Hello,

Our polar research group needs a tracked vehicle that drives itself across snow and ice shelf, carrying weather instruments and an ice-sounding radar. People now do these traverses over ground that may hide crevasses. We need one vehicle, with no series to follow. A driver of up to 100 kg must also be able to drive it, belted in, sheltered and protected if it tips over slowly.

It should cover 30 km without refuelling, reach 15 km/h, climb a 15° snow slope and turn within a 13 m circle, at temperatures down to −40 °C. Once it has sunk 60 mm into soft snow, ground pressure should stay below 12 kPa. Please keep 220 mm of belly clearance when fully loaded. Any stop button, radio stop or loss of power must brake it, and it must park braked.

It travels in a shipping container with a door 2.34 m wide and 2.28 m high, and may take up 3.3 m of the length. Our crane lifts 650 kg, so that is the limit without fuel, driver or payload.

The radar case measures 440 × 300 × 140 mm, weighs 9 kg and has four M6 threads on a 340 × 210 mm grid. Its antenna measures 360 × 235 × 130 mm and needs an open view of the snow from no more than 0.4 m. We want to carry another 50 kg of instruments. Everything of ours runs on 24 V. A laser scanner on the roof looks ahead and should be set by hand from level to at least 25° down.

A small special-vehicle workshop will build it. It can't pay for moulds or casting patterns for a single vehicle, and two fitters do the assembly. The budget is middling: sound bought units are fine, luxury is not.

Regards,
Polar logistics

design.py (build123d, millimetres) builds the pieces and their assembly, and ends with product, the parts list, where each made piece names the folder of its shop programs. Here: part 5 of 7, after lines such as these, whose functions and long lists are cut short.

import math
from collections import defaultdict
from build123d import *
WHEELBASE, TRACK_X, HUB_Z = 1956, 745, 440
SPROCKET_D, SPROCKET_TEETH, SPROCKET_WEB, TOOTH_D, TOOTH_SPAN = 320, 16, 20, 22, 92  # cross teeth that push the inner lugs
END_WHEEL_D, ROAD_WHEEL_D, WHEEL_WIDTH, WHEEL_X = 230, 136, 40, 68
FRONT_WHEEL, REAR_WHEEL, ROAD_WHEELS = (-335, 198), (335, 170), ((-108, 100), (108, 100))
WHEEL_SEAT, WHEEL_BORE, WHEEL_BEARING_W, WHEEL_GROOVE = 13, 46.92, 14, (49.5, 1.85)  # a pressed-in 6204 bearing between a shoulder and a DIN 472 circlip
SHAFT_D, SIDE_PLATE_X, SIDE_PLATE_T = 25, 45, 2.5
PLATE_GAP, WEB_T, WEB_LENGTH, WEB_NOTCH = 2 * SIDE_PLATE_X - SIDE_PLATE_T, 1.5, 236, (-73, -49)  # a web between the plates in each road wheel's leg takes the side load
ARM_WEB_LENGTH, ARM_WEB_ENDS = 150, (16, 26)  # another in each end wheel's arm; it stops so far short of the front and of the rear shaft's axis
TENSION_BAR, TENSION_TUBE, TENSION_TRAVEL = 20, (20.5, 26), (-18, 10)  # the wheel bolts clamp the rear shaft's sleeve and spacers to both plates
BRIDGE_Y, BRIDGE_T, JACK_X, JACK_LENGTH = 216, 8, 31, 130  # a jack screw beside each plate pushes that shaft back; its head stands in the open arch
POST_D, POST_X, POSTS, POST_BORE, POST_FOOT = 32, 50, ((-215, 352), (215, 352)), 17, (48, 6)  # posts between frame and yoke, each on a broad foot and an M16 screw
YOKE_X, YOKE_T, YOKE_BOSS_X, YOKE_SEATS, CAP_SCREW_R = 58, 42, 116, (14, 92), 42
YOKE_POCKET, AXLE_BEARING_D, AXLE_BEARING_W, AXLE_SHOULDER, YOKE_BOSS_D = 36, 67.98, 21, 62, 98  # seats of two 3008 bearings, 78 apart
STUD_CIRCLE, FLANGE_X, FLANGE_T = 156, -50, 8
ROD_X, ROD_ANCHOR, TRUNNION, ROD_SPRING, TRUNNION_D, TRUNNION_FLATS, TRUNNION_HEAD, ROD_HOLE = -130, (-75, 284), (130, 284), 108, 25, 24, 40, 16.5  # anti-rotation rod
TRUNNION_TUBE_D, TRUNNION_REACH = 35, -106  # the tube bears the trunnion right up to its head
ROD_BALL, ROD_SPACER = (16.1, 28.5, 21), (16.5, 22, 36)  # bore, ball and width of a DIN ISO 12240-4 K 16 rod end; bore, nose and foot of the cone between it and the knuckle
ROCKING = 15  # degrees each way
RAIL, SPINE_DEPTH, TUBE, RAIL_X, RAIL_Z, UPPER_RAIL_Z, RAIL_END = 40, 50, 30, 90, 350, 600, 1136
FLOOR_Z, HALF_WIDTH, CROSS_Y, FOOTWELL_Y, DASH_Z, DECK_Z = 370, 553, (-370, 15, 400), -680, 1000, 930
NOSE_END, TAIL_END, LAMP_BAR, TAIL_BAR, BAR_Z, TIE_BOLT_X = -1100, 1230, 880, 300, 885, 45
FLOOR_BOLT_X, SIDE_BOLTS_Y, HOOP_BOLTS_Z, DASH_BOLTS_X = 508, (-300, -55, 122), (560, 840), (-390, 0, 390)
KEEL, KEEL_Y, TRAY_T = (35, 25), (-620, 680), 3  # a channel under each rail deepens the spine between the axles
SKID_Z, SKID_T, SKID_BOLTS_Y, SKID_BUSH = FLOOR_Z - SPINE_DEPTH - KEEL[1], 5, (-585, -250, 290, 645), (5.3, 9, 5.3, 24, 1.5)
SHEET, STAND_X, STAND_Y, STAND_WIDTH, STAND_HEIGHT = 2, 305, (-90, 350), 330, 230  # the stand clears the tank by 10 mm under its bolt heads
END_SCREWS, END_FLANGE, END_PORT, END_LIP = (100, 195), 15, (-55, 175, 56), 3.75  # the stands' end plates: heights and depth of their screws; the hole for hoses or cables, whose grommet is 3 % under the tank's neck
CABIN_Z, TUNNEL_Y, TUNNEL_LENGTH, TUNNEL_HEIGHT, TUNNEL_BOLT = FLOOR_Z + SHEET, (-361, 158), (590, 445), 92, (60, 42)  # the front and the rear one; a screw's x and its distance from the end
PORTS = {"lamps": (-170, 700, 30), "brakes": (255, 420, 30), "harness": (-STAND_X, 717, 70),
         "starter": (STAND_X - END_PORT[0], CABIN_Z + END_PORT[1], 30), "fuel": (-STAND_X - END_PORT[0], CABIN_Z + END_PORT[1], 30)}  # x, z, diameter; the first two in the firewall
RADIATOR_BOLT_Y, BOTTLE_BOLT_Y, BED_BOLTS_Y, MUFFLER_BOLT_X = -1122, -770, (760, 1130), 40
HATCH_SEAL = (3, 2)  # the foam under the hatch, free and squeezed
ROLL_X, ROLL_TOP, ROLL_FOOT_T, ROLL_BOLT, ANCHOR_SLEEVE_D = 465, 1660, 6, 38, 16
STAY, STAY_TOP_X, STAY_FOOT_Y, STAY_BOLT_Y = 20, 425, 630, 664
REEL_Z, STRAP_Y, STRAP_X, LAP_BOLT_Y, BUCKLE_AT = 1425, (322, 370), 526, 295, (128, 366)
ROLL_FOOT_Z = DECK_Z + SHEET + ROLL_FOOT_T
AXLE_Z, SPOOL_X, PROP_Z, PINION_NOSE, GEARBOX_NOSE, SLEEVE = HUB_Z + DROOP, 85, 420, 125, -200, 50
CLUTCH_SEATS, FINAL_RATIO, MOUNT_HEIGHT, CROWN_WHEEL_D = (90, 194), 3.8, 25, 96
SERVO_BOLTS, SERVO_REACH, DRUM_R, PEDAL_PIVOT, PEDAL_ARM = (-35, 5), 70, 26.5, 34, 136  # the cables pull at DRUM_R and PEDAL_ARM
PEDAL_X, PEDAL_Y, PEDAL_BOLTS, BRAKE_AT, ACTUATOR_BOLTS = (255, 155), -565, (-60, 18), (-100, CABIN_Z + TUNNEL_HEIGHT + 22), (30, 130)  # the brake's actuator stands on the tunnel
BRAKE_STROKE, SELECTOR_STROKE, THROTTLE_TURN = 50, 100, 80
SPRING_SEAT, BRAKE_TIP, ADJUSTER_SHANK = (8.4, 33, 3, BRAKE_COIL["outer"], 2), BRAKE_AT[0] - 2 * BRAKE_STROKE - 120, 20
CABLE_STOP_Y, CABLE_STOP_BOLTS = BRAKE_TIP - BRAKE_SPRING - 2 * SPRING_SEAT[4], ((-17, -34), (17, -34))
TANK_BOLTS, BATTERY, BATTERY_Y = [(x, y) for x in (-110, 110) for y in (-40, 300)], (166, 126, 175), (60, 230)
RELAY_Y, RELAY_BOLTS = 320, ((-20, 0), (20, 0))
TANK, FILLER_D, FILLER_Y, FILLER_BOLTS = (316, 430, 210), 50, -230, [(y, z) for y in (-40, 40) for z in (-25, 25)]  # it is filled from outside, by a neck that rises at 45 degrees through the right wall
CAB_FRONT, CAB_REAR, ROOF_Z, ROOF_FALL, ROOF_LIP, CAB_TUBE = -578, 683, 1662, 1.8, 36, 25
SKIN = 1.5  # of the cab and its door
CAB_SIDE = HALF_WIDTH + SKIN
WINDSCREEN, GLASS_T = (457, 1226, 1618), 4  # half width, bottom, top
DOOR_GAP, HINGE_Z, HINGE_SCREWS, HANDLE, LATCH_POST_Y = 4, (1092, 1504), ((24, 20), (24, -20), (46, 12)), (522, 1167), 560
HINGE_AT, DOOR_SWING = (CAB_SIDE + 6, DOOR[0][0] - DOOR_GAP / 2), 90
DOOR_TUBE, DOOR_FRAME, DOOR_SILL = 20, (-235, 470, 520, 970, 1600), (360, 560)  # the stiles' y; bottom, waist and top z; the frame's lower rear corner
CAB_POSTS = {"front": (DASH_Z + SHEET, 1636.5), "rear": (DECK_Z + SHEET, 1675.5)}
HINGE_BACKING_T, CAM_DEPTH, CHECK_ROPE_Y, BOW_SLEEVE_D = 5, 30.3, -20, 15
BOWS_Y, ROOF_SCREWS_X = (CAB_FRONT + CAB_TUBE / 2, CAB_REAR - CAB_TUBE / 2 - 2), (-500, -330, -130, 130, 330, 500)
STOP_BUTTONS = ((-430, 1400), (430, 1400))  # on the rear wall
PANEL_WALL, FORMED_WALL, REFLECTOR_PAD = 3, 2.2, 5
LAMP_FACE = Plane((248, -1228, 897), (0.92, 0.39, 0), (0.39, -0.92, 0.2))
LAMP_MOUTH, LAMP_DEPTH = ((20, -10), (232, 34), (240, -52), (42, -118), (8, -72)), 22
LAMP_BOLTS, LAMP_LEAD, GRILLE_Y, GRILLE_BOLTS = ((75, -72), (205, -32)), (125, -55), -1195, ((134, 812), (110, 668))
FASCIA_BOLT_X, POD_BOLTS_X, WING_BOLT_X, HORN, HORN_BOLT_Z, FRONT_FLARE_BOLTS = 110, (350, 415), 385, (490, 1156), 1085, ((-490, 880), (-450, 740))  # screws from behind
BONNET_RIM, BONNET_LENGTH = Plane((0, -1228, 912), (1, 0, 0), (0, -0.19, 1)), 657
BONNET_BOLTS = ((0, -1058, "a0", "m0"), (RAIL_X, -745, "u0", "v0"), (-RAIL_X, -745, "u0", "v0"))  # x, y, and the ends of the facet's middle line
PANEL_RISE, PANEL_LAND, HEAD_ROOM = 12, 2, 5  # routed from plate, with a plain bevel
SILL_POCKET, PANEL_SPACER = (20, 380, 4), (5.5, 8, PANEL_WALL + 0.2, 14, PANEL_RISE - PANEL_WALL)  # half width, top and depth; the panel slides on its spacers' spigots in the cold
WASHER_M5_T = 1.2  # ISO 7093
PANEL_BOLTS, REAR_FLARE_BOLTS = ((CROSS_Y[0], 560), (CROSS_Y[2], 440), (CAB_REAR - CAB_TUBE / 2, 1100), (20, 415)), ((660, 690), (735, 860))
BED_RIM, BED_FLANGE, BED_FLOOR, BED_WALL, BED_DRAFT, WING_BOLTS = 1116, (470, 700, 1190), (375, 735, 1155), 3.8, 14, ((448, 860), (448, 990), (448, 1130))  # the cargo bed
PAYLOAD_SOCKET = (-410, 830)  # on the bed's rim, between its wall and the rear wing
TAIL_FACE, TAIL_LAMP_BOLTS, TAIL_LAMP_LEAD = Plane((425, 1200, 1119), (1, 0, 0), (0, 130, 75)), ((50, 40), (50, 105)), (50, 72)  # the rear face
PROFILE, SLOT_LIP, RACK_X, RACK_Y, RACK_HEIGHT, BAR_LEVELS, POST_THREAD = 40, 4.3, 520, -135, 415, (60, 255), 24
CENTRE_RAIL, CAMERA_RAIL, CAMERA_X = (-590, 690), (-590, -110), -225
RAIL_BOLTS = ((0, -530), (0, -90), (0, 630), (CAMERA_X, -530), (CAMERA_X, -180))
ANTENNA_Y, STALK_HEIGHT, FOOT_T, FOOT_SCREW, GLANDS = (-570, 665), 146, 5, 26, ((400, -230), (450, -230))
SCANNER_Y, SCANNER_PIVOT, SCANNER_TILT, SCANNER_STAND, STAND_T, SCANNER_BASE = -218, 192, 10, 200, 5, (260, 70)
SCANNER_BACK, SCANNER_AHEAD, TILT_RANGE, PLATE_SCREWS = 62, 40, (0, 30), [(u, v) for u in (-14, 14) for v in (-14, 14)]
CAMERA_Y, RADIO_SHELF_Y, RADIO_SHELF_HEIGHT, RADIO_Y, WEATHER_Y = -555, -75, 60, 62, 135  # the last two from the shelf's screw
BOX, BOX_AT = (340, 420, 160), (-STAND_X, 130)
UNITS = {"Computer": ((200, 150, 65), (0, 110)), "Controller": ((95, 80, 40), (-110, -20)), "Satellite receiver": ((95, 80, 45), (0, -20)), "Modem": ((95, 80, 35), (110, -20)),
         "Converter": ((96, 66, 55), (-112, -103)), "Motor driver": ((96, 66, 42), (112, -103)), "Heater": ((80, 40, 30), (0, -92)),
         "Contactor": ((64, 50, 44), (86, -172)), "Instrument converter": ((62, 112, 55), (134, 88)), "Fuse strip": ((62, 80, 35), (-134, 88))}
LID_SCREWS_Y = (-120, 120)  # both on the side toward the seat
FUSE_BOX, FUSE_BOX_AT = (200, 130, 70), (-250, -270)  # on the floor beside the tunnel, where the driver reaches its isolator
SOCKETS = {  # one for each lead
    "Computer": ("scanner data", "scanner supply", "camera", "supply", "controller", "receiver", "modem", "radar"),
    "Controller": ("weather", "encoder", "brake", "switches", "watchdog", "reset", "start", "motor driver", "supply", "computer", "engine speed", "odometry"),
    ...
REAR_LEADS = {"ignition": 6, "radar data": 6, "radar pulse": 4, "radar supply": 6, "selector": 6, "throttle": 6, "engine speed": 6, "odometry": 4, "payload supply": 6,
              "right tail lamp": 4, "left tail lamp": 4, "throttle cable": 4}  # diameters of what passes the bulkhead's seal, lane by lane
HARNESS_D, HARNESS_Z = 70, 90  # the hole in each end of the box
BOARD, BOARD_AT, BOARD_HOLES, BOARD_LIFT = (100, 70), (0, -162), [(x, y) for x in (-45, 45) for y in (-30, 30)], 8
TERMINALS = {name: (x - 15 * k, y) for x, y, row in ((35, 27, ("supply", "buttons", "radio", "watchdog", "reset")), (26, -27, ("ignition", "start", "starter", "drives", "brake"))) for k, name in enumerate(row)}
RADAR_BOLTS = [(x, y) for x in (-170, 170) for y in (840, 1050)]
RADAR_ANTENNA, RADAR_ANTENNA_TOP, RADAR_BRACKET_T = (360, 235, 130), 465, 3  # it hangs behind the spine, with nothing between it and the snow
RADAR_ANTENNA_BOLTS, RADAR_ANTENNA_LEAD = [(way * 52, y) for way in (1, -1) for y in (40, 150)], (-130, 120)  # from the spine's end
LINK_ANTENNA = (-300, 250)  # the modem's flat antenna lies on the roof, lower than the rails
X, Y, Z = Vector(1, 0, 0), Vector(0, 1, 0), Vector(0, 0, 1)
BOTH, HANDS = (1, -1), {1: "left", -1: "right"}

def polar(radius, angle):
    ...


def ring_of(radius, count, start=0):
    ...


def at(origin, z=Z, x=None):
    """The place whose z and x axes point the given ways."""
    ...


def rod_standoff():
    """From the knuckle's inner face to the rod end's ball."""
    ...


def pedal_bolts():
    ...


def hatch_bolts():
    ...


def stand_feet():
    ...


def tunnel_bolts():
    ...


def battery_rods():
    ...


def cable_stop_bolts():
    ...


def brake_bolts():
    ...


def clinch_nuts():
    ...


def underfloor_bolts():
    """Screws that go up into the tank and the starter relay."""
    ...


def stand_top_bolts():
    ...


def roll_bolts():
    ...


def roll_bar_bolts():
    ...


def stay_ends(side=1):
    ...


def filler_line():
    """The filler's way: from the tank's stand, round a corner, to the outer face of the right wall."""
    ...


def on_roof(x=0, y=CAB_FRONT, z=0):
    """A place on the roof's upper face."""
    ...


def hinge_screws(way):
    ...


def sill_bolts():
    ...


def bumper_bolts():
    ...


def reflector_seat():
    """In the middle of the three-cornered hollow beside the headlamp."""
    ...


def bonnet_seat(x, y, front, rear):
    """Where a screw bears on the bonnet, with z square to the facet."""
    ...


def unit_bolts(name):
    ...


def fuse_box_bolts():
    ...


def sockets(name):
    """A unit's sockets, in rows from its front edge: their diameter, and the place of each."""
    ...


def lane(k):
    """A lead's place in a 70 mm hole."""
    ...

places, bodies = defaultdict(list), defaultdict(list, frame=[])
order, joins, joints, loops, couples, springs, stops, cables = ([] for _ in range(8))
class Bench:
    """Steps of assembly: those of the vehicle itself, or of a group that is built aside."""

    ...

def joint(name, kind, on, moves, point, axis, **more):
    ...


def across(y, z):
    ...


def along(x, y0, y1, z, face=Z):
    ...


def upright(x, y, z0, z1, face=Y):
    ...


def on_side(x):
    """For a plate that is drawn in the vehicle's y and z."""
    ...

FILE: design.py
def build_track(car, name, side, axle):
    """Stub axle, sprocket, frame, wheels and yoke."""
    out, body = X * side, lambda part: f"{name} {part}"
    spot = lambda x, y=0, z=HUB_Z: Vector(side * (TRACK_X + x), axle + y, z)
    place = lambda x, c=(0, HUB_Z), way=1: at(spot(x, *c), out * way)
    circle = lambda x, radius, start: [spot(x, y, HUB_Z + z) for y, z in ring_of(radius, 4, start)]

    stub = Bench(body("stub axle"), body("hub"))
    axle_shaft = stub.put("Stub axle", place(0))
    stub.put("Axle flange", place(FLANGE_X), way=-out, travel=20, join=("weld", axle_shaft))
    car.fit(stub, out, 40)
    car.fasten("Lock nut M10", out, *circle(FLANGE_X + FLANGE_T, STUD_CIRCLE / 2, 0), body=body("hub"))
    car.put("Sprocket sleeve", *(at(p, out) for p in circle(0, STUD_CIRCLE / 2, 45)), way=out, body=body("hub"))
    sprocket = car.put("Sprocket", place(0), way=out, travel=180, body=body("hub"))
    car.put("Large washer M8", *(at(p, out) for p in circle(SPROCKET_WEB / 2, STUD_CIRCLE / 2, 45)), way=out, body=body("hub"))
    car.fasten("Flange bolt M8x65", out, *circle(SPROCKET_WEB / 2 + 2, STUD_CIRCLE / 2, 45), body=body("hub"))

    frame = Bench(body("track frame"), body("track frame"))
    plates = frame.put("Side plate", *(on_side(side * (TRACK_X + way * SIDE_PLATE_X)) * Pos(axle, 0, 0) for way in BOTH))
    for low, high in zip(ROAD_WHEELS, POSTS):
        run = spot(0, *high) - spot(0, *low)
        frame.put("Frame web", at(spot(0, *low) + run / 2, run.cross(X), run), way=Y * math.copysign(1, low[0]), travel=300, join=("weld", *plates))
    for low, high, short in zip((FRONT_WHEEL, REAR_WHEEL), POSTS, ARM_WEB_ENDS):
        run = (spot(0, *high) - spot(0, *low)).normalized()
        frame.put("Arm web", at(spot(0, *low) + run * (short + ARM_WEB_LENGTH / 2), run.cross(X), run), way=Y * math.copysign(1, low[0]), travel=300, join=("weld", *plates))
    frame.put("Frame post", *(place(-POST_X, c) for c in POSTS), way=out, travel=130, join=("weld", *plates))
    frame.put("Trunnion tube", place(TRUNNION_REACH, TRUNNION), way=-out, travel=130, join=("weld", *plates))
    frame.put("Wheel shaft", *(place(0, c) for c in (FRONT_WHEEL, *ROAD_WHEELS)), way=out, travel=160, join=("weld", *plates))
    frame.put("Tension bridge", at(spot(0, BRIDGE_Y, REAR_WHEEL[1]), Y, Z), way=-Z, join=("weld", *plates))
    frame.put("Tension sleeve", place(-PLATE_GAP / 2, REAR_WHEEL), way=Y, travel=80)
    frame.put("Tension shaft", place(0, REAR_WHEEL), way=out, travel=160)
    for way in BOTH:
        frame.put("Tension spacer", place(way * (PLATE_GAP / 2 + SIDE_PLATE_T), REAR_WHEEL, way), way=out * way)
    frame.put("Nut M10", *(at(spot(way * JACK_X, BRIDGE_Y, REAR_WHEEL[1]), -Y) for way in BOTH), way=-Y, travel=20)
    frame.fasten("Bolt M10x130", -Y, *(spot(way * JACK_X, REAR_WHEEL[0] - TENSION_TUBE[1] / 2 - JACK_LENGTH, REAR_WHEEL[1]) for way in BOTH))
    trunnion = frame.put("Trunnion", place(0, TRUNNION), way=-out, travel=170, body=body("trunnion"))
    frame.put("Large washer M10", place(POST_X + 0.4, TRUNNION), way=out, body=body("trunnion"))
    frame.fasten("Flange bolt M10x20", out, spot(POST_X + 2.9, *TRUNNION), body=body("trunnion"))
    for centre, kind, label in ((FRONT_WHEEL, "End wheel", "front end wheel"), (ROAD_WHEELS[0], "Road wheel", "front road wheel"), (ROAD_WHEELS[1], "Road wheel", "rear road wheel"), (REAR_WHEEL, "End wheel", "rear end wheel")):
        for way, row in ((1, "outer"), (-1, "inner")):
            wheel, seat = body(f"{row} {label}"), place(way * (WHEEL_X + WHEEL_SEAT), centre, way)
            rim = frame.put(kind, place(way * WHEEL_X, centre, way), way=out * way, travel=40, body=wheel)
            rings = frame.unit(("Wheel bearing outer ring", seat, wheel), ("Wheel bearing inner ring", seat, body("track frame")), way=out * way, travel=40)
            frame.put("Wheel circlip", seat * Pos(0, 0, WHEEL_BEARING_W), body=wheel, in_place="opened")
            frame.fasten("Flange bolt M10x20", out * way, (seat * Pos(0, 0, WHEEL_BEARING_W)).position)
            joins.append([rings[0], rim, "press"])
            joint(wheel, "hinge", body("track frame"), wheel, (seat * Pos(0, 0, WHEEL_BEARING_W / 2)).position, X)
            couples.append({"follows": wheel, "drive": body("sprocket"), "between": [rim, sprocket], "belt": f"Track belt-{len(places['Track belt']) + 1}"})
    yoke = frame.put("Yoke", at(spot(0), Z, out), way=out)
    frame.fasten("Cap screw M16x130", -out, *(spot(-POST_X, *c) for c in POSTS))
    for seat, way in zip(YOKE_SEATS, (-out, out)):
        rings = frame.unit(("Axle bearing outer ring", place(seat), body("track frame")), ("Axle bearing inner ring", place(seat), body("hub")), way=way, travel=30)
        joins.extend([[rings[0], yoke, "press"], [rings[1], axle_shaft, "press"]])
        if seat == YOKE_SEATS[0]:
            frame.put("Bearing spacer", place(seat + AXLE_BEARING_W), way=out, travel=90, body=body("hub"))
    return frame, place, spot, trunnion, sprocket


def fit_track(car, name, side, axle):
    frame, place, spot, trunnion, sprocket = build_track(car, name, side, axle)
    out, body, end = X * side, lambda part: f"{name} {part}", YOKE_SEATS[1] + AXLE_BEARING_W
    car.fit(frame, out, 300)
    car.put("Axle washer", place(end), way=out, body=body("hub"))
    car.fasten("Flange bolt M12x25", out, spot(end + 5), body=body("hub"))
    car.put("Bearing cap", place(YOKE_BOSS_X), way=out, body=body("track frame"))
    car.fasten("Cap screw M5x16", out, *(spot(YOKE_BOSS_X + 5, y, HUB_Z + z) for y, z in ring_of(CAP_SCREW_R, 4, 45)), body=body("track frame"))

    (anchor, z), rod, middle = ROD_ANCHOR, body("rod"), TRUNNION[0]
    seats = [(middle + way * TRUNNION_FLATS / 2, middle + way * (TRUNNION_FLATS / 2 + ROD_SPRING)) for way in (-1, 1)]
    on_rod = lambda y, way=1: at(spot(ROD_X, y, z), Y * way, Z)
    strut = Bench(rod, rod)
    strut.unit(("Rod end", on_rod(anchor), rod), ("Rod end ball", on_rod(anchor), body("knuckle")))
    strut.put("Threaded rod", on_rod(anchor + 30, -1), way=Y, travel=40)
    strut.put("Thin nut M16", on_rod(anchor + 56), way=Y, travel=310)
    strut.put("Flange nut M16", on_rod(seats[0][1], -1), way=Y, travel=300)
    sleeves = [strut.put("Front rod stop", on_rod(seats[0][1]), way=Y, travel=300)]
    coils = [strut.put("Rod spring", on_rod(seats[0][1]), way=Y, travel=300)]
    car.fit(strut, -Y, 170)
    car.put("Rod spacer", at(spot(ROD_X + ROD_BALL[2] / 2 + rod_standoff(), anchor, z), -out), way=-Y, body=body("knuckle"))
    car.fasten("Bolt M16x65", -out, spot(ROD_X - ROD_BALL[2] / 2, anchor, z), body=body("knuckle"))
    coils.append(car.put("Rod spring", on_rod(seats[1][0]), way=Y, travel=140, body=rod))
    sleeves.append(car.put("Rear rod stop", on_rod(seats[1][1], -1), way=Y, travel=100, body=rod))
    car.put("Flange nut M16", on_rod(seats[1][1]), way=Y, travel=30, body=rod)
    car.put("Track belt", on_side(side * TRACK_X) * Pos(axle, 0, 0), body=body("track frame"), in_place="wound")  # an endless belt that runs round its frame and is slipped on with the outer wheels off

    joint(body("rocking"), "hinge", body("knuckle"), body("track frame"), spot(YOKE_SEATS[1] + AXLE_BEARING_W / 2), X, range=[-ROCKING, ROCKING], holds_by="load")
    stops.extend({"joint": body("rocking"), "at": way * ROCKING, "between": [trunnion, sleeve]} for way, sleeve in zip((-1, 1), sleeves))
    joint(body("rod end"), "hinge", body("knuckle"), rod, spot(ROD_X, anchor, z), X)
    joint(body("trunnion"), "slide", rod, body("trunnion"), spot(ROD_X, *TRUNNION), Y)
    loops.append({"between": [body("trunnion"), body("track frame")], "at": spot(0, *TRUNNION), "axis": X})
    springs.extend({"copy": coil, "from": [body("trunnion"), spot(ROD_X, near, z)], "to": [rod, spot(ROD_X, far, z)]} for coil, (near, far) in zip(coils, seats))


def floor_with_nuts():
    floor = Bench("floor")
    sheet = floor.put("Floor", Pos(0, 0, FLOOR_Z))
    floor.put("Clinch nut M6", *(at((*c, FLOOR_Z), -Z) for c in clinch_nuts()), way=-Z, travel=10, join=("press", sheet))
    return floor


def build_brake():
    """A spring pushes the actuator's rod in, and so pulls the pedal's cable. The actuator holds the brake off only while it has power."""
    bench, (y, z), (_, _, spigot, _, rim), top = Bench("brake unit"), BRAKE_AT, SPRING_SEAT, CABIN_Z + TUNNEL_HEIGHT
    sheet = bench.put("Front tunnel", Pos(0, TUNNEL_Y[0], CABIN_Z))
    bench.put("Clinch nut M6", *(at((*c, top - SHEET), -Z) for c in cable_stop_bolts()), way=-Z, travel=100, join=("press", sheet))
    actuator = at((0, y, z), -Y, Z)
    bench.unit(("Brake actuator case", actuator, "frame"), ("Brake actuator rod", actuator * Pos(0, 0, 70 + BRAKE_STROKE), "brake"))
    bench.fasten("Button screw M6x10", -Z, *((*c, top - SHEET) for c in brake_bolts()), travel=100)
    bench.put("Spring seat", at((0, BRAKE_TIP - rim, z), -Y), body="brake")
    bench.fasten("Cable adjuster", -Y, (0, BRAKE_TIP - rim - spigot, z), body="brake")
    coil = bench.put("Brake spring", at((0, BRAKE_TIP - rim, z), -Y), path=[-Y * 20, Z * 60])
    stop = Bench("cable stop")
    stop.put("Cable stop", Pos(0, CABLE_STOP_Y, top))
    stop.put("Spring seat", at((0, CABLE_STOP_Y + rim, z), Y), way=Y)
    stop.fasten("Cable adjuster", -Y, (0, CABLE_STOP_Y - 3, z))
    stop.fasten("Lock nut M8", Y, (0, CABLE_STOP_Y + rim + spigot, z))
    bench.fit(stop, path=[-Y * 20, Z * 60])
    bench.fasten("Button screw M6x12", Z, *((*c, top + 3) for c in cable_stop_bolts()))
    joint("brake", "slide", "frame", "brake", (actuator * Pos(0, 0, 140)).position, Y, range=[0, BRAKE_STROKE])
    springs.append({"copy": coil, "from": ["frame", (0, CABLE_STOP_Y + rim, z)], "to": ["brake", (0, BRAKE_TIP - rim, z)]})
    return bench


def fit_walls(car):
    car.put("Firewall", Location(), path=[Z * 5, Y * 345, Z * 900])
    car.fasten("Tapping screw 4.8x13", Y, *((s * RAIL_X, FOOTWELL_Y + RAIL / 2 + SHEET, z) for s in BOTH for z in HOOP_BOLTS_Z), travel=60, then=[-X * 100, Y * 545])
    car.put("Bulkhead", Location(), travel=700)
    car.fasten("Tapping screw 4.8x13", Z, *((x, CROSS_Y[2], DECK_Z + SHEET) for x in DASH_BOLTS_X))
    for k, (x, z, d) in enumerate(PORTS.values()):
        y = FOOTWELL_Y + RAIL / 2 if k < 2 else CROSS_Y[2] - TUBE / 2 - SHEET
        car.put("Harness seal" if d == HARNESS_D else "Small grommet", at((x, y, z), Y), way=-Y, travel=10, join=("snap", "Firewall-1" if k < 2 else "Bulkhead-1"))
    car.put("Steering boot", Location(), way=-Y, travel=10, join=("snap", "Firewall-1"))
    car.put("Hatch seal", Pos(0, 0, DECK_Z + SHEET), join=("glue", "Bulkhead-1"))
    car.put("Hatch", Pos(0, 0, DECK_Z + SHEET + HATCH_SEAL[1]))
    car.fasten("Tapping screw 4.8x13", Z, *((*c, DECK_Z + 2 * SHEET + HATCH_SEAL[1]) for c in hatch_bolts()))
    car.fit(build_brake(), path=[Z * 120, Y * -TUNNEL_Y[0], Z * 700])
    car.put("Tunnel", Pos(0, TUNNEL_Y[1], CABIN_Z), travel=700)
    car.fasten("Button screw M6x10", Z, *((*c, CABIN_Z + SHEET) for c in tunnel_bolts()))


def fit_stand_end(bench, side, inward, **how):
    """The front (1) or rear (-1) plate of the seat's (1) or the tank's (-1) stand."""
    end, place = Bench(f"{HANDS[side]} stand's {'front' if inward > 0 else 'rear'} end"), at((side * STAND_X, STAND_Y[inward < 0], CABIN_Z), Z, X * inward)
    spot = lambda way, x, z: (place * Pos(way * inward * x, END_FLANGE, z)).position
    sheet = end.put("Stand end", place)
    for way in BOTH:
        end.put("Clinch nut M6", *(at(spot(way, STAND_WIDTH / 2 - 2 * SHEET, z), -X * way) for z in END_SCREWS), way=-X * way, travel=10, join=("press", sheet))
    end.put("Stand grommet", place * at((END_PORT[0], 0, END_PORT[1]), Y), way=-Y * inward, travel=10, join=("snap", sheet))
    bench.fit(end, -Y * inward, 30, **how)
    for way in BOTH:
        bench.fasten("Button screw M6x10", X * way, *(spot(way, STAND_WIDTH / 2, z) for z in END_SCREWS))


def fit_equipment(car):
    deck, top = CABIN_Z, CABIN_Z + STAND_HEIGHT
    for x, part in zip(PEDAL_X, ("Brake", "Throttle")):
        car.unit((f"{part} pedal box", Pos(x, PEDAL_Y, deck), "frame"), (f"{part} pedal", Pos(x, PEDAL_Y, deck + PEDAL_PIVOT), f"{part.lower()} pedal"), path=[Z * 40, Y * 545, Z * 700])
        joint(f"{part.lower()} pedal", "hinge", "frame", f"{part.lower()} pedal", (x, PEDAL_Y, deck + PEDAL_PIVOT), X)
    car.fasten("Cap screw M6x16", -Z, *((*c, FLOOR_Z - TRAY_T) for c in pedal_bolts()))
    couples.extend([{"follows": "brake pedal", "drive": "brake", "ratio": math.degrees(1 / PEDAL_ARM), "cable": True},
                    {"follows": "throttle pedal", "drive": "throttle", "ratio": DRUM_R / PEDAL_ARM, "cable": True}])
    car.put("Fuse box", Pos(*FUSE_BOX_AT, deck), travel=250)
    car.fasten("Button screw M4x10", -Z, *((*c, FLOOR_Z) for c in fuse_box_bolts()))
    tank = car.put("Fuel tank", Pos(-STAND_X, 0, deck), travel=250)
    car.put("Starter relay", Pos(STAND_X, RELAY_Y, deck), travel=250)
    car.fasten("Button screw M6x10", -Z, *((*c, FLOOR_Z) for c in underfloor_bolts()))
    car.put("Battery", *(Pos(STAND_X, y, deck) for y in BATTERY_Y), travel=250)
    for k in range(len(BATTERY_Y)):
        car.put("Terminal fuse", Pos(battery_post(1, k)), join=("clamp", f"Battery-{k + 1}"))
    car.put("Battery rod", *(Pos(*c, deck + 187) for c in battery_rods()), travel=250)
    car.put("Battery clamp", *(Pos(STAND_X, y, deck + BATTERY[2]) for y in BATTERY_Y))
    car.fasten("Lock nut M6", Z, *((*c, deck + BATTERY[2] + SHEET) for c in battery_rods()))

    box = Bench("instrument box")
    tray_sheet = box.put("Instrument box", Pos(in_box(0, 0)))
    for way in BOTH:
        box.put("Large grommet", at(in_box(0, way * BOX[1] / 2, HARNESS_Z), -Y * way), way=Y * way, travel=10, join=("snap", tray_sheet))
    box.put("Standoff M3x8", *(Pos(in_box(BOARD_AT[0] + x, BOARD_AT[1] + y)) for x, y in BOARD_HOLES), way=-Z, travel=12, join=("press", tray_sheet))
    box.put("Stop board", Pos(in_box(*BOARD_AT, BOARD_LIFT)), travel=170)
    box.fasten("Cap screw M3x8", Z, *(in_box(BOARD_AT[0] + x, BOARD_AT[1] + y, BOARD_LIFT + 1.6) for x, y in BOARD_HOLES))
    for name, (_, (x, y)) in UNITS.items():
        box.put(name, Pos(in_box(x, y, SHEET)), travel=170)
        box.fasten("Button screw M4x10", -Z, *(in_box(x + u, y + v) for u, v in unit_bolts(name)))
    mounts = [Vector(x - STAND_X, y, top) for x, y in stand_top_bolts()]
    box.put("Rubber mount", *map(Pos, mounts), way=-Z, travel=20)
    box.fasten("Lock nut M8", Z, *(p + Z * (MOUNT_HEIGHT + SHEET) for p in mounts))
    box.put("Stand", Pos(-STAND_X, 0, deck), way=-Z)
    box.fasten("Flange bolt M8x16", -Z, *(p - Z * SHEET for p in mounts))
    box.put("Box lid", at(in_box(0, 0, BOX[2] + 2.5 * SHEET), -Z))
    box.fasten("Tapping screw 4.8x13", X, *(in_box(BOX[0] / 2 + SHEET, y, BOX[2] - 12) for y in LID_SCREWS_Y))
    fit_stand_end(box, -1, 1)
    car.fit(box, path=[-Y * 50, Z * 200, Y * 50, Z * 700])
    fit_stand_end(car, -1, -1, path=[Y * 26, Z * 700])
    filler, (start, corner, wall) = Bench("filler hose"), filler_line()
    hose, rise = filler.put("Filler hose", Location(), join=("press", tank)), (wall - corner).normalized()
    for spot, way in ((start - Y * 14, Y), (wall - rise * 64, rise)):
        filler.put("Hose clip", at(spot, way, X), way=way, travel=30, join=("clamp", hose))
    car.fit(filler, -Y, 40)

    car.put("Belt buckle", Pos(*BUCKLE_AT, deck), path=[Z * 20, -Y * 100, Z * 700])
    car.fasten("Flange bolt M10x25", Z, (*BUCKLE_AT, deck + 3))
    car.fasten("Lock nut M10", -Z, (*BUCKLE_AT, FLOOR_Z - ROLL_FOOT_T))
    seat = Bench("seat")
    seat.put("Stand", Pos(STAND_X, 0, deck))
    seat.put("Seat", Pos(STAND_X, 0, top))
    seat.fasten("Flange bolt M8x16", -Z, *((STAND_X + x, y, top - SHEET) for x, y in stand_top_bolts()))
    for way in BOTH:
        fit_stand_end(seat, 1, way)
    car.fit(seat, travel=900)
    for row in sorted({y for _, y in stand_feet()}, reverse=True):
        car.fasten("Button screw M6x10", Z, *((x, y, deck + SHEET) for x, y in stand_feet() if y == row), then=[Y * (STAND_Y[0] - 100 - row)])
    car.put("Skid plate", Pos(0, 0, SKID_Z - SKID_T), way=-Z)
    car.put("Skid bush", *(Pos(s * RAIL_X, y, SKID_Z - SKID_BUSH[2]) for s in BOTH for y in SKID_BOLTS_Y), way=-Z)
    car.fasten("Tapping screw 4.8x16", -Z, *((s * RAIL_X, y, SKID_Z - SKID_BUSH[2] - SKID_BUSH[4]) for s in BOTH for y in SKID_BOLTS_Y))


def fit_roll_bar(car):
    bar, y, deck, sill = Bench("roll bar"), CROSS_Y[2], DECK_Z + SHEET, HALF_WIDTH - TUBE / 2
    top = bar.put("Roll bar", across(y, ROLL_TOP - TUBE / 2))
    for s in BOTH:
        post = bar.put("Roll post", upright(s * ROLL_X, y, ROLL_FOOT_Z, ROLL_TOP - TUBE), way=-Z, join=("weld", top))
        bar.put("Anchor sleeve", at((s * ROLL_X, y - TUBE / 2, REEL_Z), Y), way=-Y, join=("weld", post))
        bar.put("Roll foot", Pos(s * ROLL_X, y, deck), way=-Z, join=("weld", post))
        foot, head = stay_ends(s)
        stay = bar.put("Roll stay", at((foot + head) / 2, (head - foot).cross(Z), head - foot), way=-Z, join=("weld", top))
        bar.put("Stay foot", Pos(s * RAIL_X, 0, deck), way=-Z, join=("weld", stay))
    car.fit(bar)
    car.fasten("Bolt M10x55", Z, *((*c, ROLL_FOOT_Z) for c in roll_bar_bolts()))
    for s in BOTH:
        car.fasten("Lock nut M10", -Z, *((x, y, DECK_Z - TUBE) for x in roll_bolts() if x * s > 0), then=[Y * 26, X * s * 300])
        car.fasten("Lock nut M10", -Z, (s * RAIL_X, STAY_BOLT_Y, DECK_Z - TUBE))
    car.put("Seat belt", Location(), travel=1300)
    car.fasten("Bolt M10x50", -Y, (ROLL_X, y - TUBE / 2 - 3, REEL_Z))
    car.fasten("Lock nut M10", Y, (ROLL_X, y + TUBE / 2, REEL_Z))
    car.fasten("Bolt M10x50", -Z, (sill, LAP_BOLT_Y, FLOOR_Z - TUBE))
    car.fasten("Lock nut M10", Z, (sill, LAP_BOLT_Y, FLOOR_Z + 3))


def weld_cab():
    cab, inner = Bench("cab"), HALF_WIDTH - CAB_TUBE / 2
    walls = {s: cab.put("Side wall left" if s > 0 else "Side wall right", on_side(s * (HALF_WIDTH + SKIN / 2)), way=X * s) for s in BOTH}
    front = cab.put("Front wall", Pos(0, CAB_FRONT, 0), way=-Y, join=("weld", *walls.values()))
    rear = cab.put("Rear wall", Pos(0, CAB_REAR, 0), way=Y, join=("weld", *walls.values()))
    for s in BOTH:
        cab.put("Front cab post", upright(s * inner, CAB_FRONT + CAB_TUBE / 2, *CAB_POSTS["front"]), way=-X * s, join=("weld", walls[s], front))
        cab.put("Rear cab post", upright(s * inner, CAB_REAR - CAB_TUBE / 2, *CAB_POSTS["rear"], X * s), way=-X * s, join=("weld", walls[s], rear))
        cab.put("Latch post", upright(s * inner, LATCH_POST_Y, *CAB_POSTS["rear"]), way=-X * s, join=("weld", walls[s]))
    cab.put("Door jamb", on_side(HALF_WIDTH - SKIN / 2), way=-X, join=("weld", walls[1]))
    under = -SKIN - CAB_TUBE / 2
    bows = [*cab.put("Roof bow", *(on_roof(0, y, under) for y in BOWS_Y), way=Plane(on_roof()).z_dir, join=("weld", *walls.values())),
            cab.put("Rack bow", on_roof(0, RACK_Y, under), join=("weld", *walls.values()))]
    cab.put("Bow sleeve", *(on_roof(s * RACK_X, RACK_Y, -SKIN - CAB_TUBE) for s in BOTH), way=Plane(on_roof()).z_dir, join=("weld", bows[-1]))
    cab.put("Roof", on_roof(), join=("weld", *bows, *walls.values()))
    cab.fasten("Tapping screw 4.8x13", Plane(on_roof()).z_dir, *(on_roof(x, y).position for x in ROOF_SCREWS_X for y in BOWS_Y))
    for s in BOTH:
        cab.put("Cab pillar", Pos(s * (HALF_WIDTH - PROFILE / 2), CROSS_Y[0] - 7, CAB_POSTS["front"][0]), way=-X * s, join=("glue", walls[s]))
    cab.put("Windscreen", at((0, CAB_FRONT + GLASS_T, 0), -Y), way=Y, join=("glue", front))  # on a 3 mm bead of elastic adhesive that takes up its shrinking in the cold
    cab.put("Door seal", on_side(HALF_WIDTH + SKIN / 2), way=X, join=("glue", walls[1]))
    for y, z in STOP_BUTTONS:
        cab.put("Stop button", at((y, CAB_REAR + SKIN, z), Y), way=Y, travel=45)
        cab.put("Stop button nut", at((y, CAB_REAR, z), -Y), way=-Y, travel=45)
    return cab


def hang_door(car):
    door, inner, (y0, y1, low, waist, top) = Bench("door", "door"), HALF_WIDTH - DOOR_TUBE / 2, DOOR_FRAME
    skin = door.put("Door skin", on_side(HALF_WIDTH + SKIN / 2))
    stile = door.put("Hinge stile", upright(inner, y0, low, top + DOOR_TUBE / 2), way=-X, join=("weld", skin))
    rails = door.put("Door rail", *(along(inner, y0 + DOOR_TUBE / 2, y1 + DOOR_TUBE / 2, z, -Z) for z in (waist, top)), way=-X, join=("weld", skin, stile))
    door.put("Latch stile", upright(inner, y1, waist + DOOR_TUBE / 2, top - DOOR_TUBE / 2), way=-X, join=("weld", skin, *rails))
    sill = door.put("Door sill", along(inner, y0 + DOOR_TUBE / 2, DOOR_SILL[0] + DOOR_TUBE / 2, DOOR_SILL[1]), way=-X, join=("weld", skin, stile))
    door.put("Lower stile", upright(inner, DOOR_SILL[0], DOOR_SILL[1] + DOOR_TUBE / 2, waist - DOOR_TUBE / 2), way=-X, join=("weld", skin, sill, rails[0]))
    door.fasten("Tapping screw 4.8x13", -Z, (inner, CHECK_ROPE_Y, top - DOOR_TUBE / 2))
    door.put("Kick panel", on_side(CAB_SIDE + 1), way=X, join=("glue", skin))  # on foam tape
    spindle = at((CAB_SIDE, *HANDLE), X, -Y)
    handle = door.unit(("Handle rose", spindle, "door"), ("Handle lever", spindle, "door handle"), way=X)
    door.put("Nut M20", at((HALF_WIDTH, *HANDLE), -X), way=-X, travel=35)
    for z in HINGE_Z:
        leaves = door.unit(("Hinge leaf", Pos(*HINGE_AT, z), "door"), ("Hinge pin leaf", Pos(*HINGE_AT, z), "frame"), way=X)
        door.put("Door backing plate", at((HALF_WIDTH - HINGE_BACKING_T, HINGE_AT[1], z), X, Y), way=-X)
    door.fasten("Button screw M5x10", X, *((CAB_SIDE + 3, *c) for c in hinge_screws(1)))
    car.fit(door, X, 200)
    car.put("Wall backing plate", *(at((HALF_WIDTH, HINGE_AT[1], z), -X, -Y) for z in HINGE_Z), way=-X)
    car.fasten("Button screw M5x10", X, *((CAB_SIDE + 3, *c) for c in hinge_screws(-1)))
    car.put("Latch cam", spindle * Pos(0, 0, -CAM_DEPTH), way=-X, travel=10, body="door handle")
    car.fasten("Button screw M5x10", -X, (CAB_SIDE - CAM_DEPTH, *HANDLE), body="door handle")
    joint("door handle", "hinge", "door", "door handle", (CAB_SIDE, *HANDLE), X, range=[0, 80], holds_by=handle)
    joint("door", "hinge", "frame", "door", (*HINGE_AT, HINGE_Z[0]), -Z, range=[0, DOOR_SWING], after={"door handle": 80}, holds_by=leaves)
    stops.append({"joint": "door", "at": DOOR_SWING, "between": leaves})  # the check rope draws taut just before and takes the force
    eye, sag = on_roof(RACK_X, RACK_Y, -SKIN - CAB_TUBE - 8).position, top - 115
    cable(4, ("door", (inner, CHECK_ROPE_Y, top - DOOR_TUBE / 2 - 4)), ("door", (inner, CHECK_ROPE_Y, sag)), (eye.X, eye.Y, sag), eye, finish="stainless steel")


def mirror_for(side):
    return lambda v: Vector(side * v.X, v.Y, v.Z)


def fit_nose(car):
    nose = Bench("fascia")
    nose.put("Fascia", Location())
    nose.put("Grille", at((0, GRILLE_Y + PANEL_WALL + 1.5, 0), -Y), way=Y)
    nose.fasten("Tapping screw 4.8x13", -Y, *((s * x, GRILLE_Y, z) for x, z in GRILLE_BOLTS for s in BOTH))
    car.fit(nose, -Y, 200)
    car.fasten("Tapping screw 4.8x16", Y, *((s * FASCIA_BOLT_X, NOSE_END + 2, BAR_Z) for s in BOTH), travel=50)
    car.put("Bumper", Location(), way=-Y, travel=200)
    for x, z in bumper_bolts():
        car.fasten("Tapping screw 4.8x16", Y, (x, 2 - RAIL_END, z), travel=80, then=[Z * (AXLE_Z - z), X * math.copysign(300, x), -Y * 300])
    for s, hand in HANDS.items():
        flip, pod = mirror_for(s), Bench(f"{hand} lamp pod")
        pod.put(f"Lamp pod {hand}", Location())
        pod.put(f"Headlamp {hand}", Location(), way=flip(LAMP_FACE.z_dir))
        pod.fasten("Button screw M5x12", flip(-LAMP_FACE.z_dir), *(flip(LAMP_FACE.from_local_coords((*c, -LAMP_DEPTH - PANEL_WALL))) for c in LAMP_BOLTS))
        seat, out = flip(reflector_seat().origin), flip(reflector_seat().z_dir)
        pod.put("Reflector", at(seat, out), way=out, travel=15)
        pod.fasten("Lock nut M5", -out, seat - out * REFLECTOR_PAD, travel=12)
        car.fit(pod, -Y, 200)
        car.fasten("Tapping screw 4.8x16", Y, *((s * x, NOSE_END + 2, BAR_Z) for x in POD_BOLTS_X), travel=50)

def fit_cab(car):
    """The cab is lowered on with its door, rack and front wings."""
    cab = weld_cab()
    for s, hand in HANDS.items():
        cab.put(f"Wing {hand}", Location(), way=-Y)
        cab.fasten("Tapping screw 4.8x16", Y, (s * HORN[0], CAB_FRONT, HORN_BOLT_Z))
        cab.put(f"Front flare {hand}", Location(), way=X * s, travel=120)
        cab.fasten("Tapping screw 4.8x16", -X * s, *((s * HALF_WIDTH, *c) for c in FRONT_FLARE_BOLTS))
    hang_door(cab)
    fit_rack(cab)
    car.fit(cab, travel=1400)
    _, corner, wall = filler_line()
    car.put("Filler neck", Pos(wall), way=(wall - corner).normalized(), travel=130, join=("press", "Filler hose-1"))
    car.fasten("Button screw M5x12", -X, *(wall + (-3, *c) for c in FILLER_BOLTS))
    car.fasten("Lock nut M5", X, *(wall + (SKIN, *c) for c in FILLER_BOLTS), travel=10)
    for s in BOTH:
        car.fasten("Tapping screw 4.8x13", X * s, *((s * CAB_SIDE, *c) for c in sill_bolts()))
        car.fasten("Tapping screw 4.8x16", -Z, (s * WING_BOLT_X, NOSE_END + TUBE / 2, BAR_Z + TUBE / 2 - 2), travel=50)


def fit_bodywork(car):
    for s, hand in HANDS.items():
        panel, face = Bench(f"{hand} side panel"), CAB_SIDE + PANEL_RISE
        panel.put(f"Side panel {hand}", at((s * CAB_SIDE, 0, 0), X * s, Y * s))
        panel.put(f"Rear flare {hand}", Location(), way=X * s)
        panel.fasten("Tapping screw 4.8x16", -X * s, *((s * (face - PANEL_WALL), *c) for c in REAR_FLARE_BOLTS))
        car.put("Panel spacer", *(at((s * (face - PANEL_WALL), *c), X * s) for c in PANEL_BOLTS), way=X * s)
        car.fit(panel, X * s, 100)
        tip = face - PANEL_WALL + PANEL_SPACER[2]
        car.put("Large washer M5", *(at((s * tip, *c), X * s) for c in PANEL_BOLTS), way=X * s)
        car.fasten("Tapping screw 4.8x25", X * s, *((s * (tip + WASHER_M5_T), *c) for c in PANEL_BOLTS))
    car.put("Bonnet", BONNET_RIM.location, travel=200)
    for bolt in BONNET_BOLTS:
        seat = Plane(bonnet_seat(*bolt))
        car.fasten("Button screw M5x10", seat.z_dir, seat.origin)

    car.put("Radar antenna", Pos(0, RAIL_END, RADAR_ANTENNA_TOP), way=Y, travel=200)
    car.fasten("Button screw M6x12", Z, *((x, RAIL_END + y, RADAR_ANTENNA_TOP + RADAR_BRACKET_T) for x, y in RADAR_ANTENNA_BOLTS))
    bed = Bench("bed")
    bed.put("Bed", at((0, 0, BED_RIM), -Z, -X))
    bed.put("Ice radar", Pos(0, 0, DECK_Z + BED_WALL), travel=200)
    bed.fasten("Button screw M6x12", -Z, *((*c, DECK_Z) for c in RADAR_BOLTS))
    bed.put("Payload socket", Pos(*PAYLOAD_SOCKET, BED_RIM))
    bed.put("Nut M20", at((*PAYLOAD_SOCKET, BED_RIM - BED_WALL), -Z), way=-Z, travel=25)
    for s, hand in HANDS.items():
        flip, wing = mirror_for(s), Bench(f"{hand} rear wing")
        wing.put(f"Rear wing {hand}", Location())
        wing.put(f"Tail lamp {hand}", Location(), way=flip(TAIL_FACE.z_dir))
        wing.fasten("Button screw M5x12", flip(-TAIL_FACE.z_dir), *(flip(TAIL_FACE.from_local_coords((*c, -PANEL_WALL))) for c in TAIL_LAMP_BOLTS))
        bed.fit(wing, travel=300)
        bed.fasten("Button screw M5x16", Z, *((s * x, y, BED_RIM + PANEL_WALL) for x, y in WING_BOLTS))
        bed.fasten("Lock nut M5", -Z, *((s * x, y, BED_RIM - BED_WALL) for x, y in WING_BOLTS))
    car.fit(bed, Y, 700)
    car.put("Large washer M5", *(Pos(s * RAIL_X, y, DECK_Z + BED_WALL) for s in BOTH for y in BED_BOLTS_Y))
    car.fasten("Tapping screw 4.8x13", Z, *((s * RAIL_X, y, DECK_Z + BED_WALL + WASHER_M5_T) for s in BOTH for y in BED_BOLTS_Y))


def on_antenna(k):
    return on_roof(0, ANTENNA_Y[k], PROFILE + FOOT_T + STALK_HEIGHT) * Rot(0, 0, (20, -40)[k])


def on_scanner():
    return on_roof(0, SCANNER_Y, SCANNER_PIVOT) * Rot(SCANNER_TILT, 0, 0) * Pos(0, -SCANNER_AHEAD, 0)


def fit_rack(car):
    roof = Plane(on_roof())
    up, aft, point = roof.z_dir, roof.y_dir, lambda x, y, z: on_roof(x, y, z).position
    nuts = lambda bench, face, run, *points, travel=1400, d=6: bench.put(f"Slot nut M{d}", *(at(p - face * SLOT_LIP, face, run) for p in points), way=run, travel=travel)
    for piece, x, (y0, y1), above in (("Centre rail", 0, CENTRE_RAIL, (*ANTENNA_Y, ANTENNA_Y[0] + FOOT_SCREW, SCANNER_Y - 14, SCANNER_Y + 14, RADIO_SHELF_Y, ANTENNA_Y[1] - FOOT_SCREW)), ("Camera rail", CAMERA_X, CAMERA_RAIL, (CAMERA_Y + 46,))):
        end = at(point(x, y0, PROFILE / 2), aft)
        rail = car.put(piece, end, way=up)
        car.put("End cap", end, way=-aft, travel=15, join=("press", rail))
        below = [y for u, y in RAIL_BOLTS if u == x]
        for face, z, ys in ((-up, 0, below), (up, PROFILE, above)):
            for y in sorted(ys):
                nuts(car, face, aft, point(x, y, z), travel=y1 - y + 20, d=8 if y in ANTENNA_Y else 6)
        car.fasten("Button screw M6x12", -up, *(point(x, y, -SKIN) for y in below))
    gantry, inner = Bench("gantry"), RACK_X - PROFILE / 2
    gantry.put("Rack post", *(on_roof(s * RACK_X, RACK_Y) for s in BOTH))
    for level, way in zip(BAR_LEVELS, BOTH):
        bar, face = Bench(f"bar at {level}"), level + way * PROFILE / 2
        bar.put("Rack bar", at(point(-inner, RACK_Y, level), X, aft))
        for s in BOTH:
            nuts(bar, up * way, X * s, point(s * (inner - 24), RACK_Y, face), travel=50)
            bar.put("Corner bracket", at(point(s * inner, RACK_Y, face), up * way, -X * s), way=up * way)
            bar.fasten("Cap screw M6x14", up * way, point(s * (inner - 24), RACK_Y, face + way * 4))
        gantry.fit(bar, aft, 80)
        for s in BOTH:
            nuts(gantry, -X * s, up, point(s * inner, RACK_Y, face + way * 24), travel=400)
            gantry.fasten("Cap screw M6x14", -X * s, point(s * (inner - 4), RACK_Y, face + way * 24), travel=60)
    car.fit(gantry, up)
    car.fasten("Flange bolt M8x45", -up, *(point(s * RACK_X, RACK_Y, -SKIN - CAB_TUBE) for s in BOTH))
    for k, (y, way) in enumerate(zip(ANTENNA_Y, BOTH)):
        car.put("Antenna foot", on_roof(0, y, PROFILE) * Rot(0, 0, 90 - 90 * way), way=up)
        car.fasten("Cap screw M6x14", up, point(0, y + way * FOOT_SCREW, PROFILE + FOOT_T))
        car.put("Antenna stalk", on_roof(0, y, PROFILE + FOOT_T), way=up)
        car.put("Antenna", on_antenna(k), way=up)
    car.put("Camera", on_roof(CAMERA_X, CAMERA_Y, PROFILE), way=up)
    car.fasten("Cap screw M6x14", up, point(CAMERA_X, CAMERA_Y + 46, PROFILE + 4))
    shelf, level = Bench("radio shelf"), PROFILE + RADIO_SHELF_HEIGHT
    shelf.put("Radio shelf", on_roof(0, RADIO_SHELF_Y, PROFILE))
    radio = on_roof(0, RADIO_SHELF_Y + RADIO_Y, level)
    shelf.unit(("Radio", radio, "frame"), ("Whip", radio, "frame"), way=up)
    shelf.put("Weather sensor", on_roof(0, RADIO_SHELF_Y + WEATHER_Y, level), way=up)
    shelf.fasten("Button screw M6x12", -up, *(point(0, RADIO_SHELF_Y + y, level - SHEET) for y in (RADIO_Y, WEATHER_Y)))
    car.fit(shelf, up)
    car.fasten("Button screw M6x12", up, point(0, RADIO_SHELF_Y, PROFILE + SHEET))
    car.put("Scanner base", on_roof(0, SCANNER_Y, PROFILE), way=up)
    stand = car.put("Scanner stand", on_roof(0, SCANNER_Y, PROFILE + STAND_T), way=up)
    car.fasten("Cap screw M6x20", up, *(point(0, SCANNER_Y + y, PROFILE + 2 * STAND_T) for y in (-14, 14)))
    scanner, pivot = Bench("scanner", "scanner"), on_roof(0, SCANNER_Y, SCANNER_PIVOT)
    tilted = on_scanner()
    cradle = scanner.put("Scanner cradle", tilted * Pos(0, SCANNER_AHEAD, 0))
    scanner.unit(("Scanner housing", tilted, "scanner"), ("Scanner hood", tilted, "scanner"), way=-Plane(tilted).y_dir, travel=130)
    scanner.fasten("Cap screw M6x16", Plane(tilted).y_dir, *((tilted * Pos(s * 35, SCANNER_BACK + STAND_T, 12)).position for s in BOTH))
    car.fit(scanner, up, 200)
    for s in BOTH:
        car.put("Clamp plate", at(point(s * SCANNER_STAND / 2, SCANNER_Y, SCANNER_PIVOT), X * s, up), way=X * s)
        heads = [point(s * (SCANNER_STAND / 2 + STAND_T), SCANNER_Y + u, SCANNER_PIVOT + v) for u, v in ((0, 0), *PLATE_SCREWS)]
        car.put("Wave washer", at(heads[0], X * s), way=X * s, travel=10)
        car.fasten("Cap screw M8x30", X * s, heads[0] + X * s * 0.5, body="scanner")
        car.fasten("Lock nut M8", -X * s, heads[0] - X * s * 3 * STAND_T, body="scanner", travel=16, then=[-aft * 200])
        stop = car.fasten("Cap screw M5x16", X * s, heads[1])
        car.fasten("Button screw M5x10", X * s, *heads[2:])
    stops.extend({"joint": "scanner tilt", "at": end - SCANNER_TILT, "between": [cradle, stop]} for end in TILT_RANGE)
    car.put("Cable gland", *(on_roof(*c) for c in GLANDS), way=up)
    car.put("Link antenna", on_roof(*LINK_ANTENNA), way=up)
    car.put("Nut M20", *(at(point(*c, -SKIN), -up) for c in (*GLANDS, LINK_ANTENNA)), way=-up, travel=25)
    joint("scanner tilt", "hinge", "frame", "scanner", pivot.position, X, range=[end - SCANNER_TILT for end in TILT_RANGE], holds_by=[stand, cradle])


# ---------------------------------------------------------------- cables and hoses

def cable(d, *route, finish="black rubber"):
    """route: points on the frame, or (body, point). Each corner is rounded to four diameters."""
    route = [(stop[0], Vector(stop[1])) if isinstance(stop, tuple) and isinstance(stop[0], str) else ("frame", Vector(stop)) for stop in route]
    runs = [b - a for (_, a), (_, b) in zip(route, route[1:])]
    through = [[*route[0], runs[0].normalized()]]
    for (body, corner), before, after in zip(route[1:], runs, runs[1:]):
        cut = min(max(4 * d * math.tan(math.radians(before.get_angle(after) / 2)), 2 * d), 0.49 * before.length, 0.49 * after.length)
        through += [[body, corner - before.normalized() * cut, before.normalized()], [body, corner + after.normalized() * cut, after.normalized()]]
    cables.append({"d": d, "finish": finish, "through": [*through, [*route[-1], runs[-1].normalized()]]})


def in_box(x, y, z=0):
    return Vector(BOX_AT[0] + x, BOX_AT[1] + y, CABIN_Z + STAND_HEIGHT + MOUNT_HEIGHT + z)


def battery_post(pole, k):
    return Vector(STAND_X + pole * 55, BATTERY_Y[k] - 46, CABIN_Z + BATTERY[2])


def plug(unit, socket, pole=0):
    """A lead's first two points: on a unit's socket, or on a pole of one of the stop board's terminals, and above it."""
    if unit == "Fuse box":
        spot = Vector(*FUSE_BOX_AT, CABIN_Z + FUSE_BOX[2] + 10) + sockets(unit)[1][socket]
        return spot, spot + Z * (70 + 5 * (SOCKETS[unit].index(socket) % 7))
    if unit == "Stop board":
        x, y, z = Vector(*BOARD_AT, BOARD_LIFT + 6) + TERMINALS[socket] + X * 2.5 * pole
    else:
        x, y, z = Vector(*UNITS[unit][1], SHEET + UNITS[unit][0][2] + 10) + sockets(unit)[1][socket]
    return in_box(x, y, z), in_box(x, y, BOX[2] - 15)


def out_of_box(unit, socket, end, k, beyond=60, pole=0):
    """From a plug out through the box's front (-1) or rear (1), in lane k of the hole. The stop board lies under the front hole, so its leads loop back first."""
    u, v = lane(k)
    turns = [(-85, BOX[2] - 15), (-85, HARNESS_Z + v)] if (unit, end) == ("Stop board", -1) else [(end * (BOX[1] / 2 - 32), HARNESS_Z + v)]
    return [*plug(unit, socket, pole), *(in_box(u, *c) for c in turns), in_box(u, end * (BOX[1] / 2 + beyond), HARNESS_Z + v)]


def through_bulkhead(name):
    """From between the box and the bulkhead through the seal, for what doesn't come from the box."""
    u, v = lane(list(REAR_LEADS).index(name))
    return [in_box(u, BOX[1] / 2 + y, HARNESS_Z + v) for y in (20, 90)]


def lay_roof_cables():
    roof = lambda *p: on_roof(*p).position
    scanner = lambda *p: ("scanner", (on_scanner() * Pos(*p)).position)
    antenna = lambda k, z: (on_antenna(k) * Pos(45, 0, z)).position
    shelf = lambda x, y, z: roof(x, RADIO_SHELF_Y + y, PROFILE + RADIO_SHELF_HEIGHT + z)
    leads = [*(("Computer", ("scanner data", "scanner supply")[k], [scanner(x, 25, 120), scanner(x, 25, 185), scanner(-10 + 8 * k, 55, 240), scanner(-20 + 8 * k, 85, 185), scanner(-20 + 8 * k, 85, 60),
                                    roof(40, -166, 165 - 8 * k), roof(125, -170, 140 - 8 * k), roof(290, -215 - 6 * k, 25)]) for k, x in enumerate((-32, 32))),
             ("Satellite receiver", "front antenna", [antenna(0, -8), antenna(0, -140), roof(90, -510, 4), roof(300, -270, 4)]),
             ("Computer", "camera", [roof(CAMERA_X + 38, CAMERA_Y + 10, PROFILE + 50), roof(-150, -540, 75), roof(-70, -470, 30), roof(-40, -440, 52), roof(40, -400, 52), roof(90, -380, 4), roof(300, -255, 4)]),
             ("Satellite receiver", "rear antenna", [antenna(1, -8), antenna(1, -140), roof(80, 570, 4), roof(370, -100, 4), roof(370, -170, 4)]),
             ("Modem", "radio", [shelf(22, RADIO_Y, 20), shelf(70, RADIO_Y, 20), roof(160, -60, 4), roof(380, -110, 10), roof(380, -170, 10)]),
             ("Controller", "weather", [shelf(28, WEATHER_Y, 20), shelf(80, WEATHER_Y, 20), roof(170, -40, 4), roof(390, -100, 16), roof(390, -170, 16)])]
    for k, (unit, socket, run) in enumerate(leads):
        (x, y), (u, v), down = GLANDS[k // 4], polar(3.6, 90 * k + 45), -330 + 6 * k
        cable(5, *run, roof(x + u - 42, y + v, 58), roof(x + u, y + v, 62), roof(x + u, y + v, -50), roof(-510, down, -50), (-510, down, 820), *out_of_box(unit, socket, -1, k + 1)[::-1], finish="#2f8f8a plastic" if k < 2 else "black rubber")
    cable(5, roof(*LINK_ANTENNA, -24), roof(*LINK_ANTENNA, -65), roof(-510, -280, -65), (-510, -280, 820), *out_of_box("Modem", "antenna", -1, 8)[::-1])
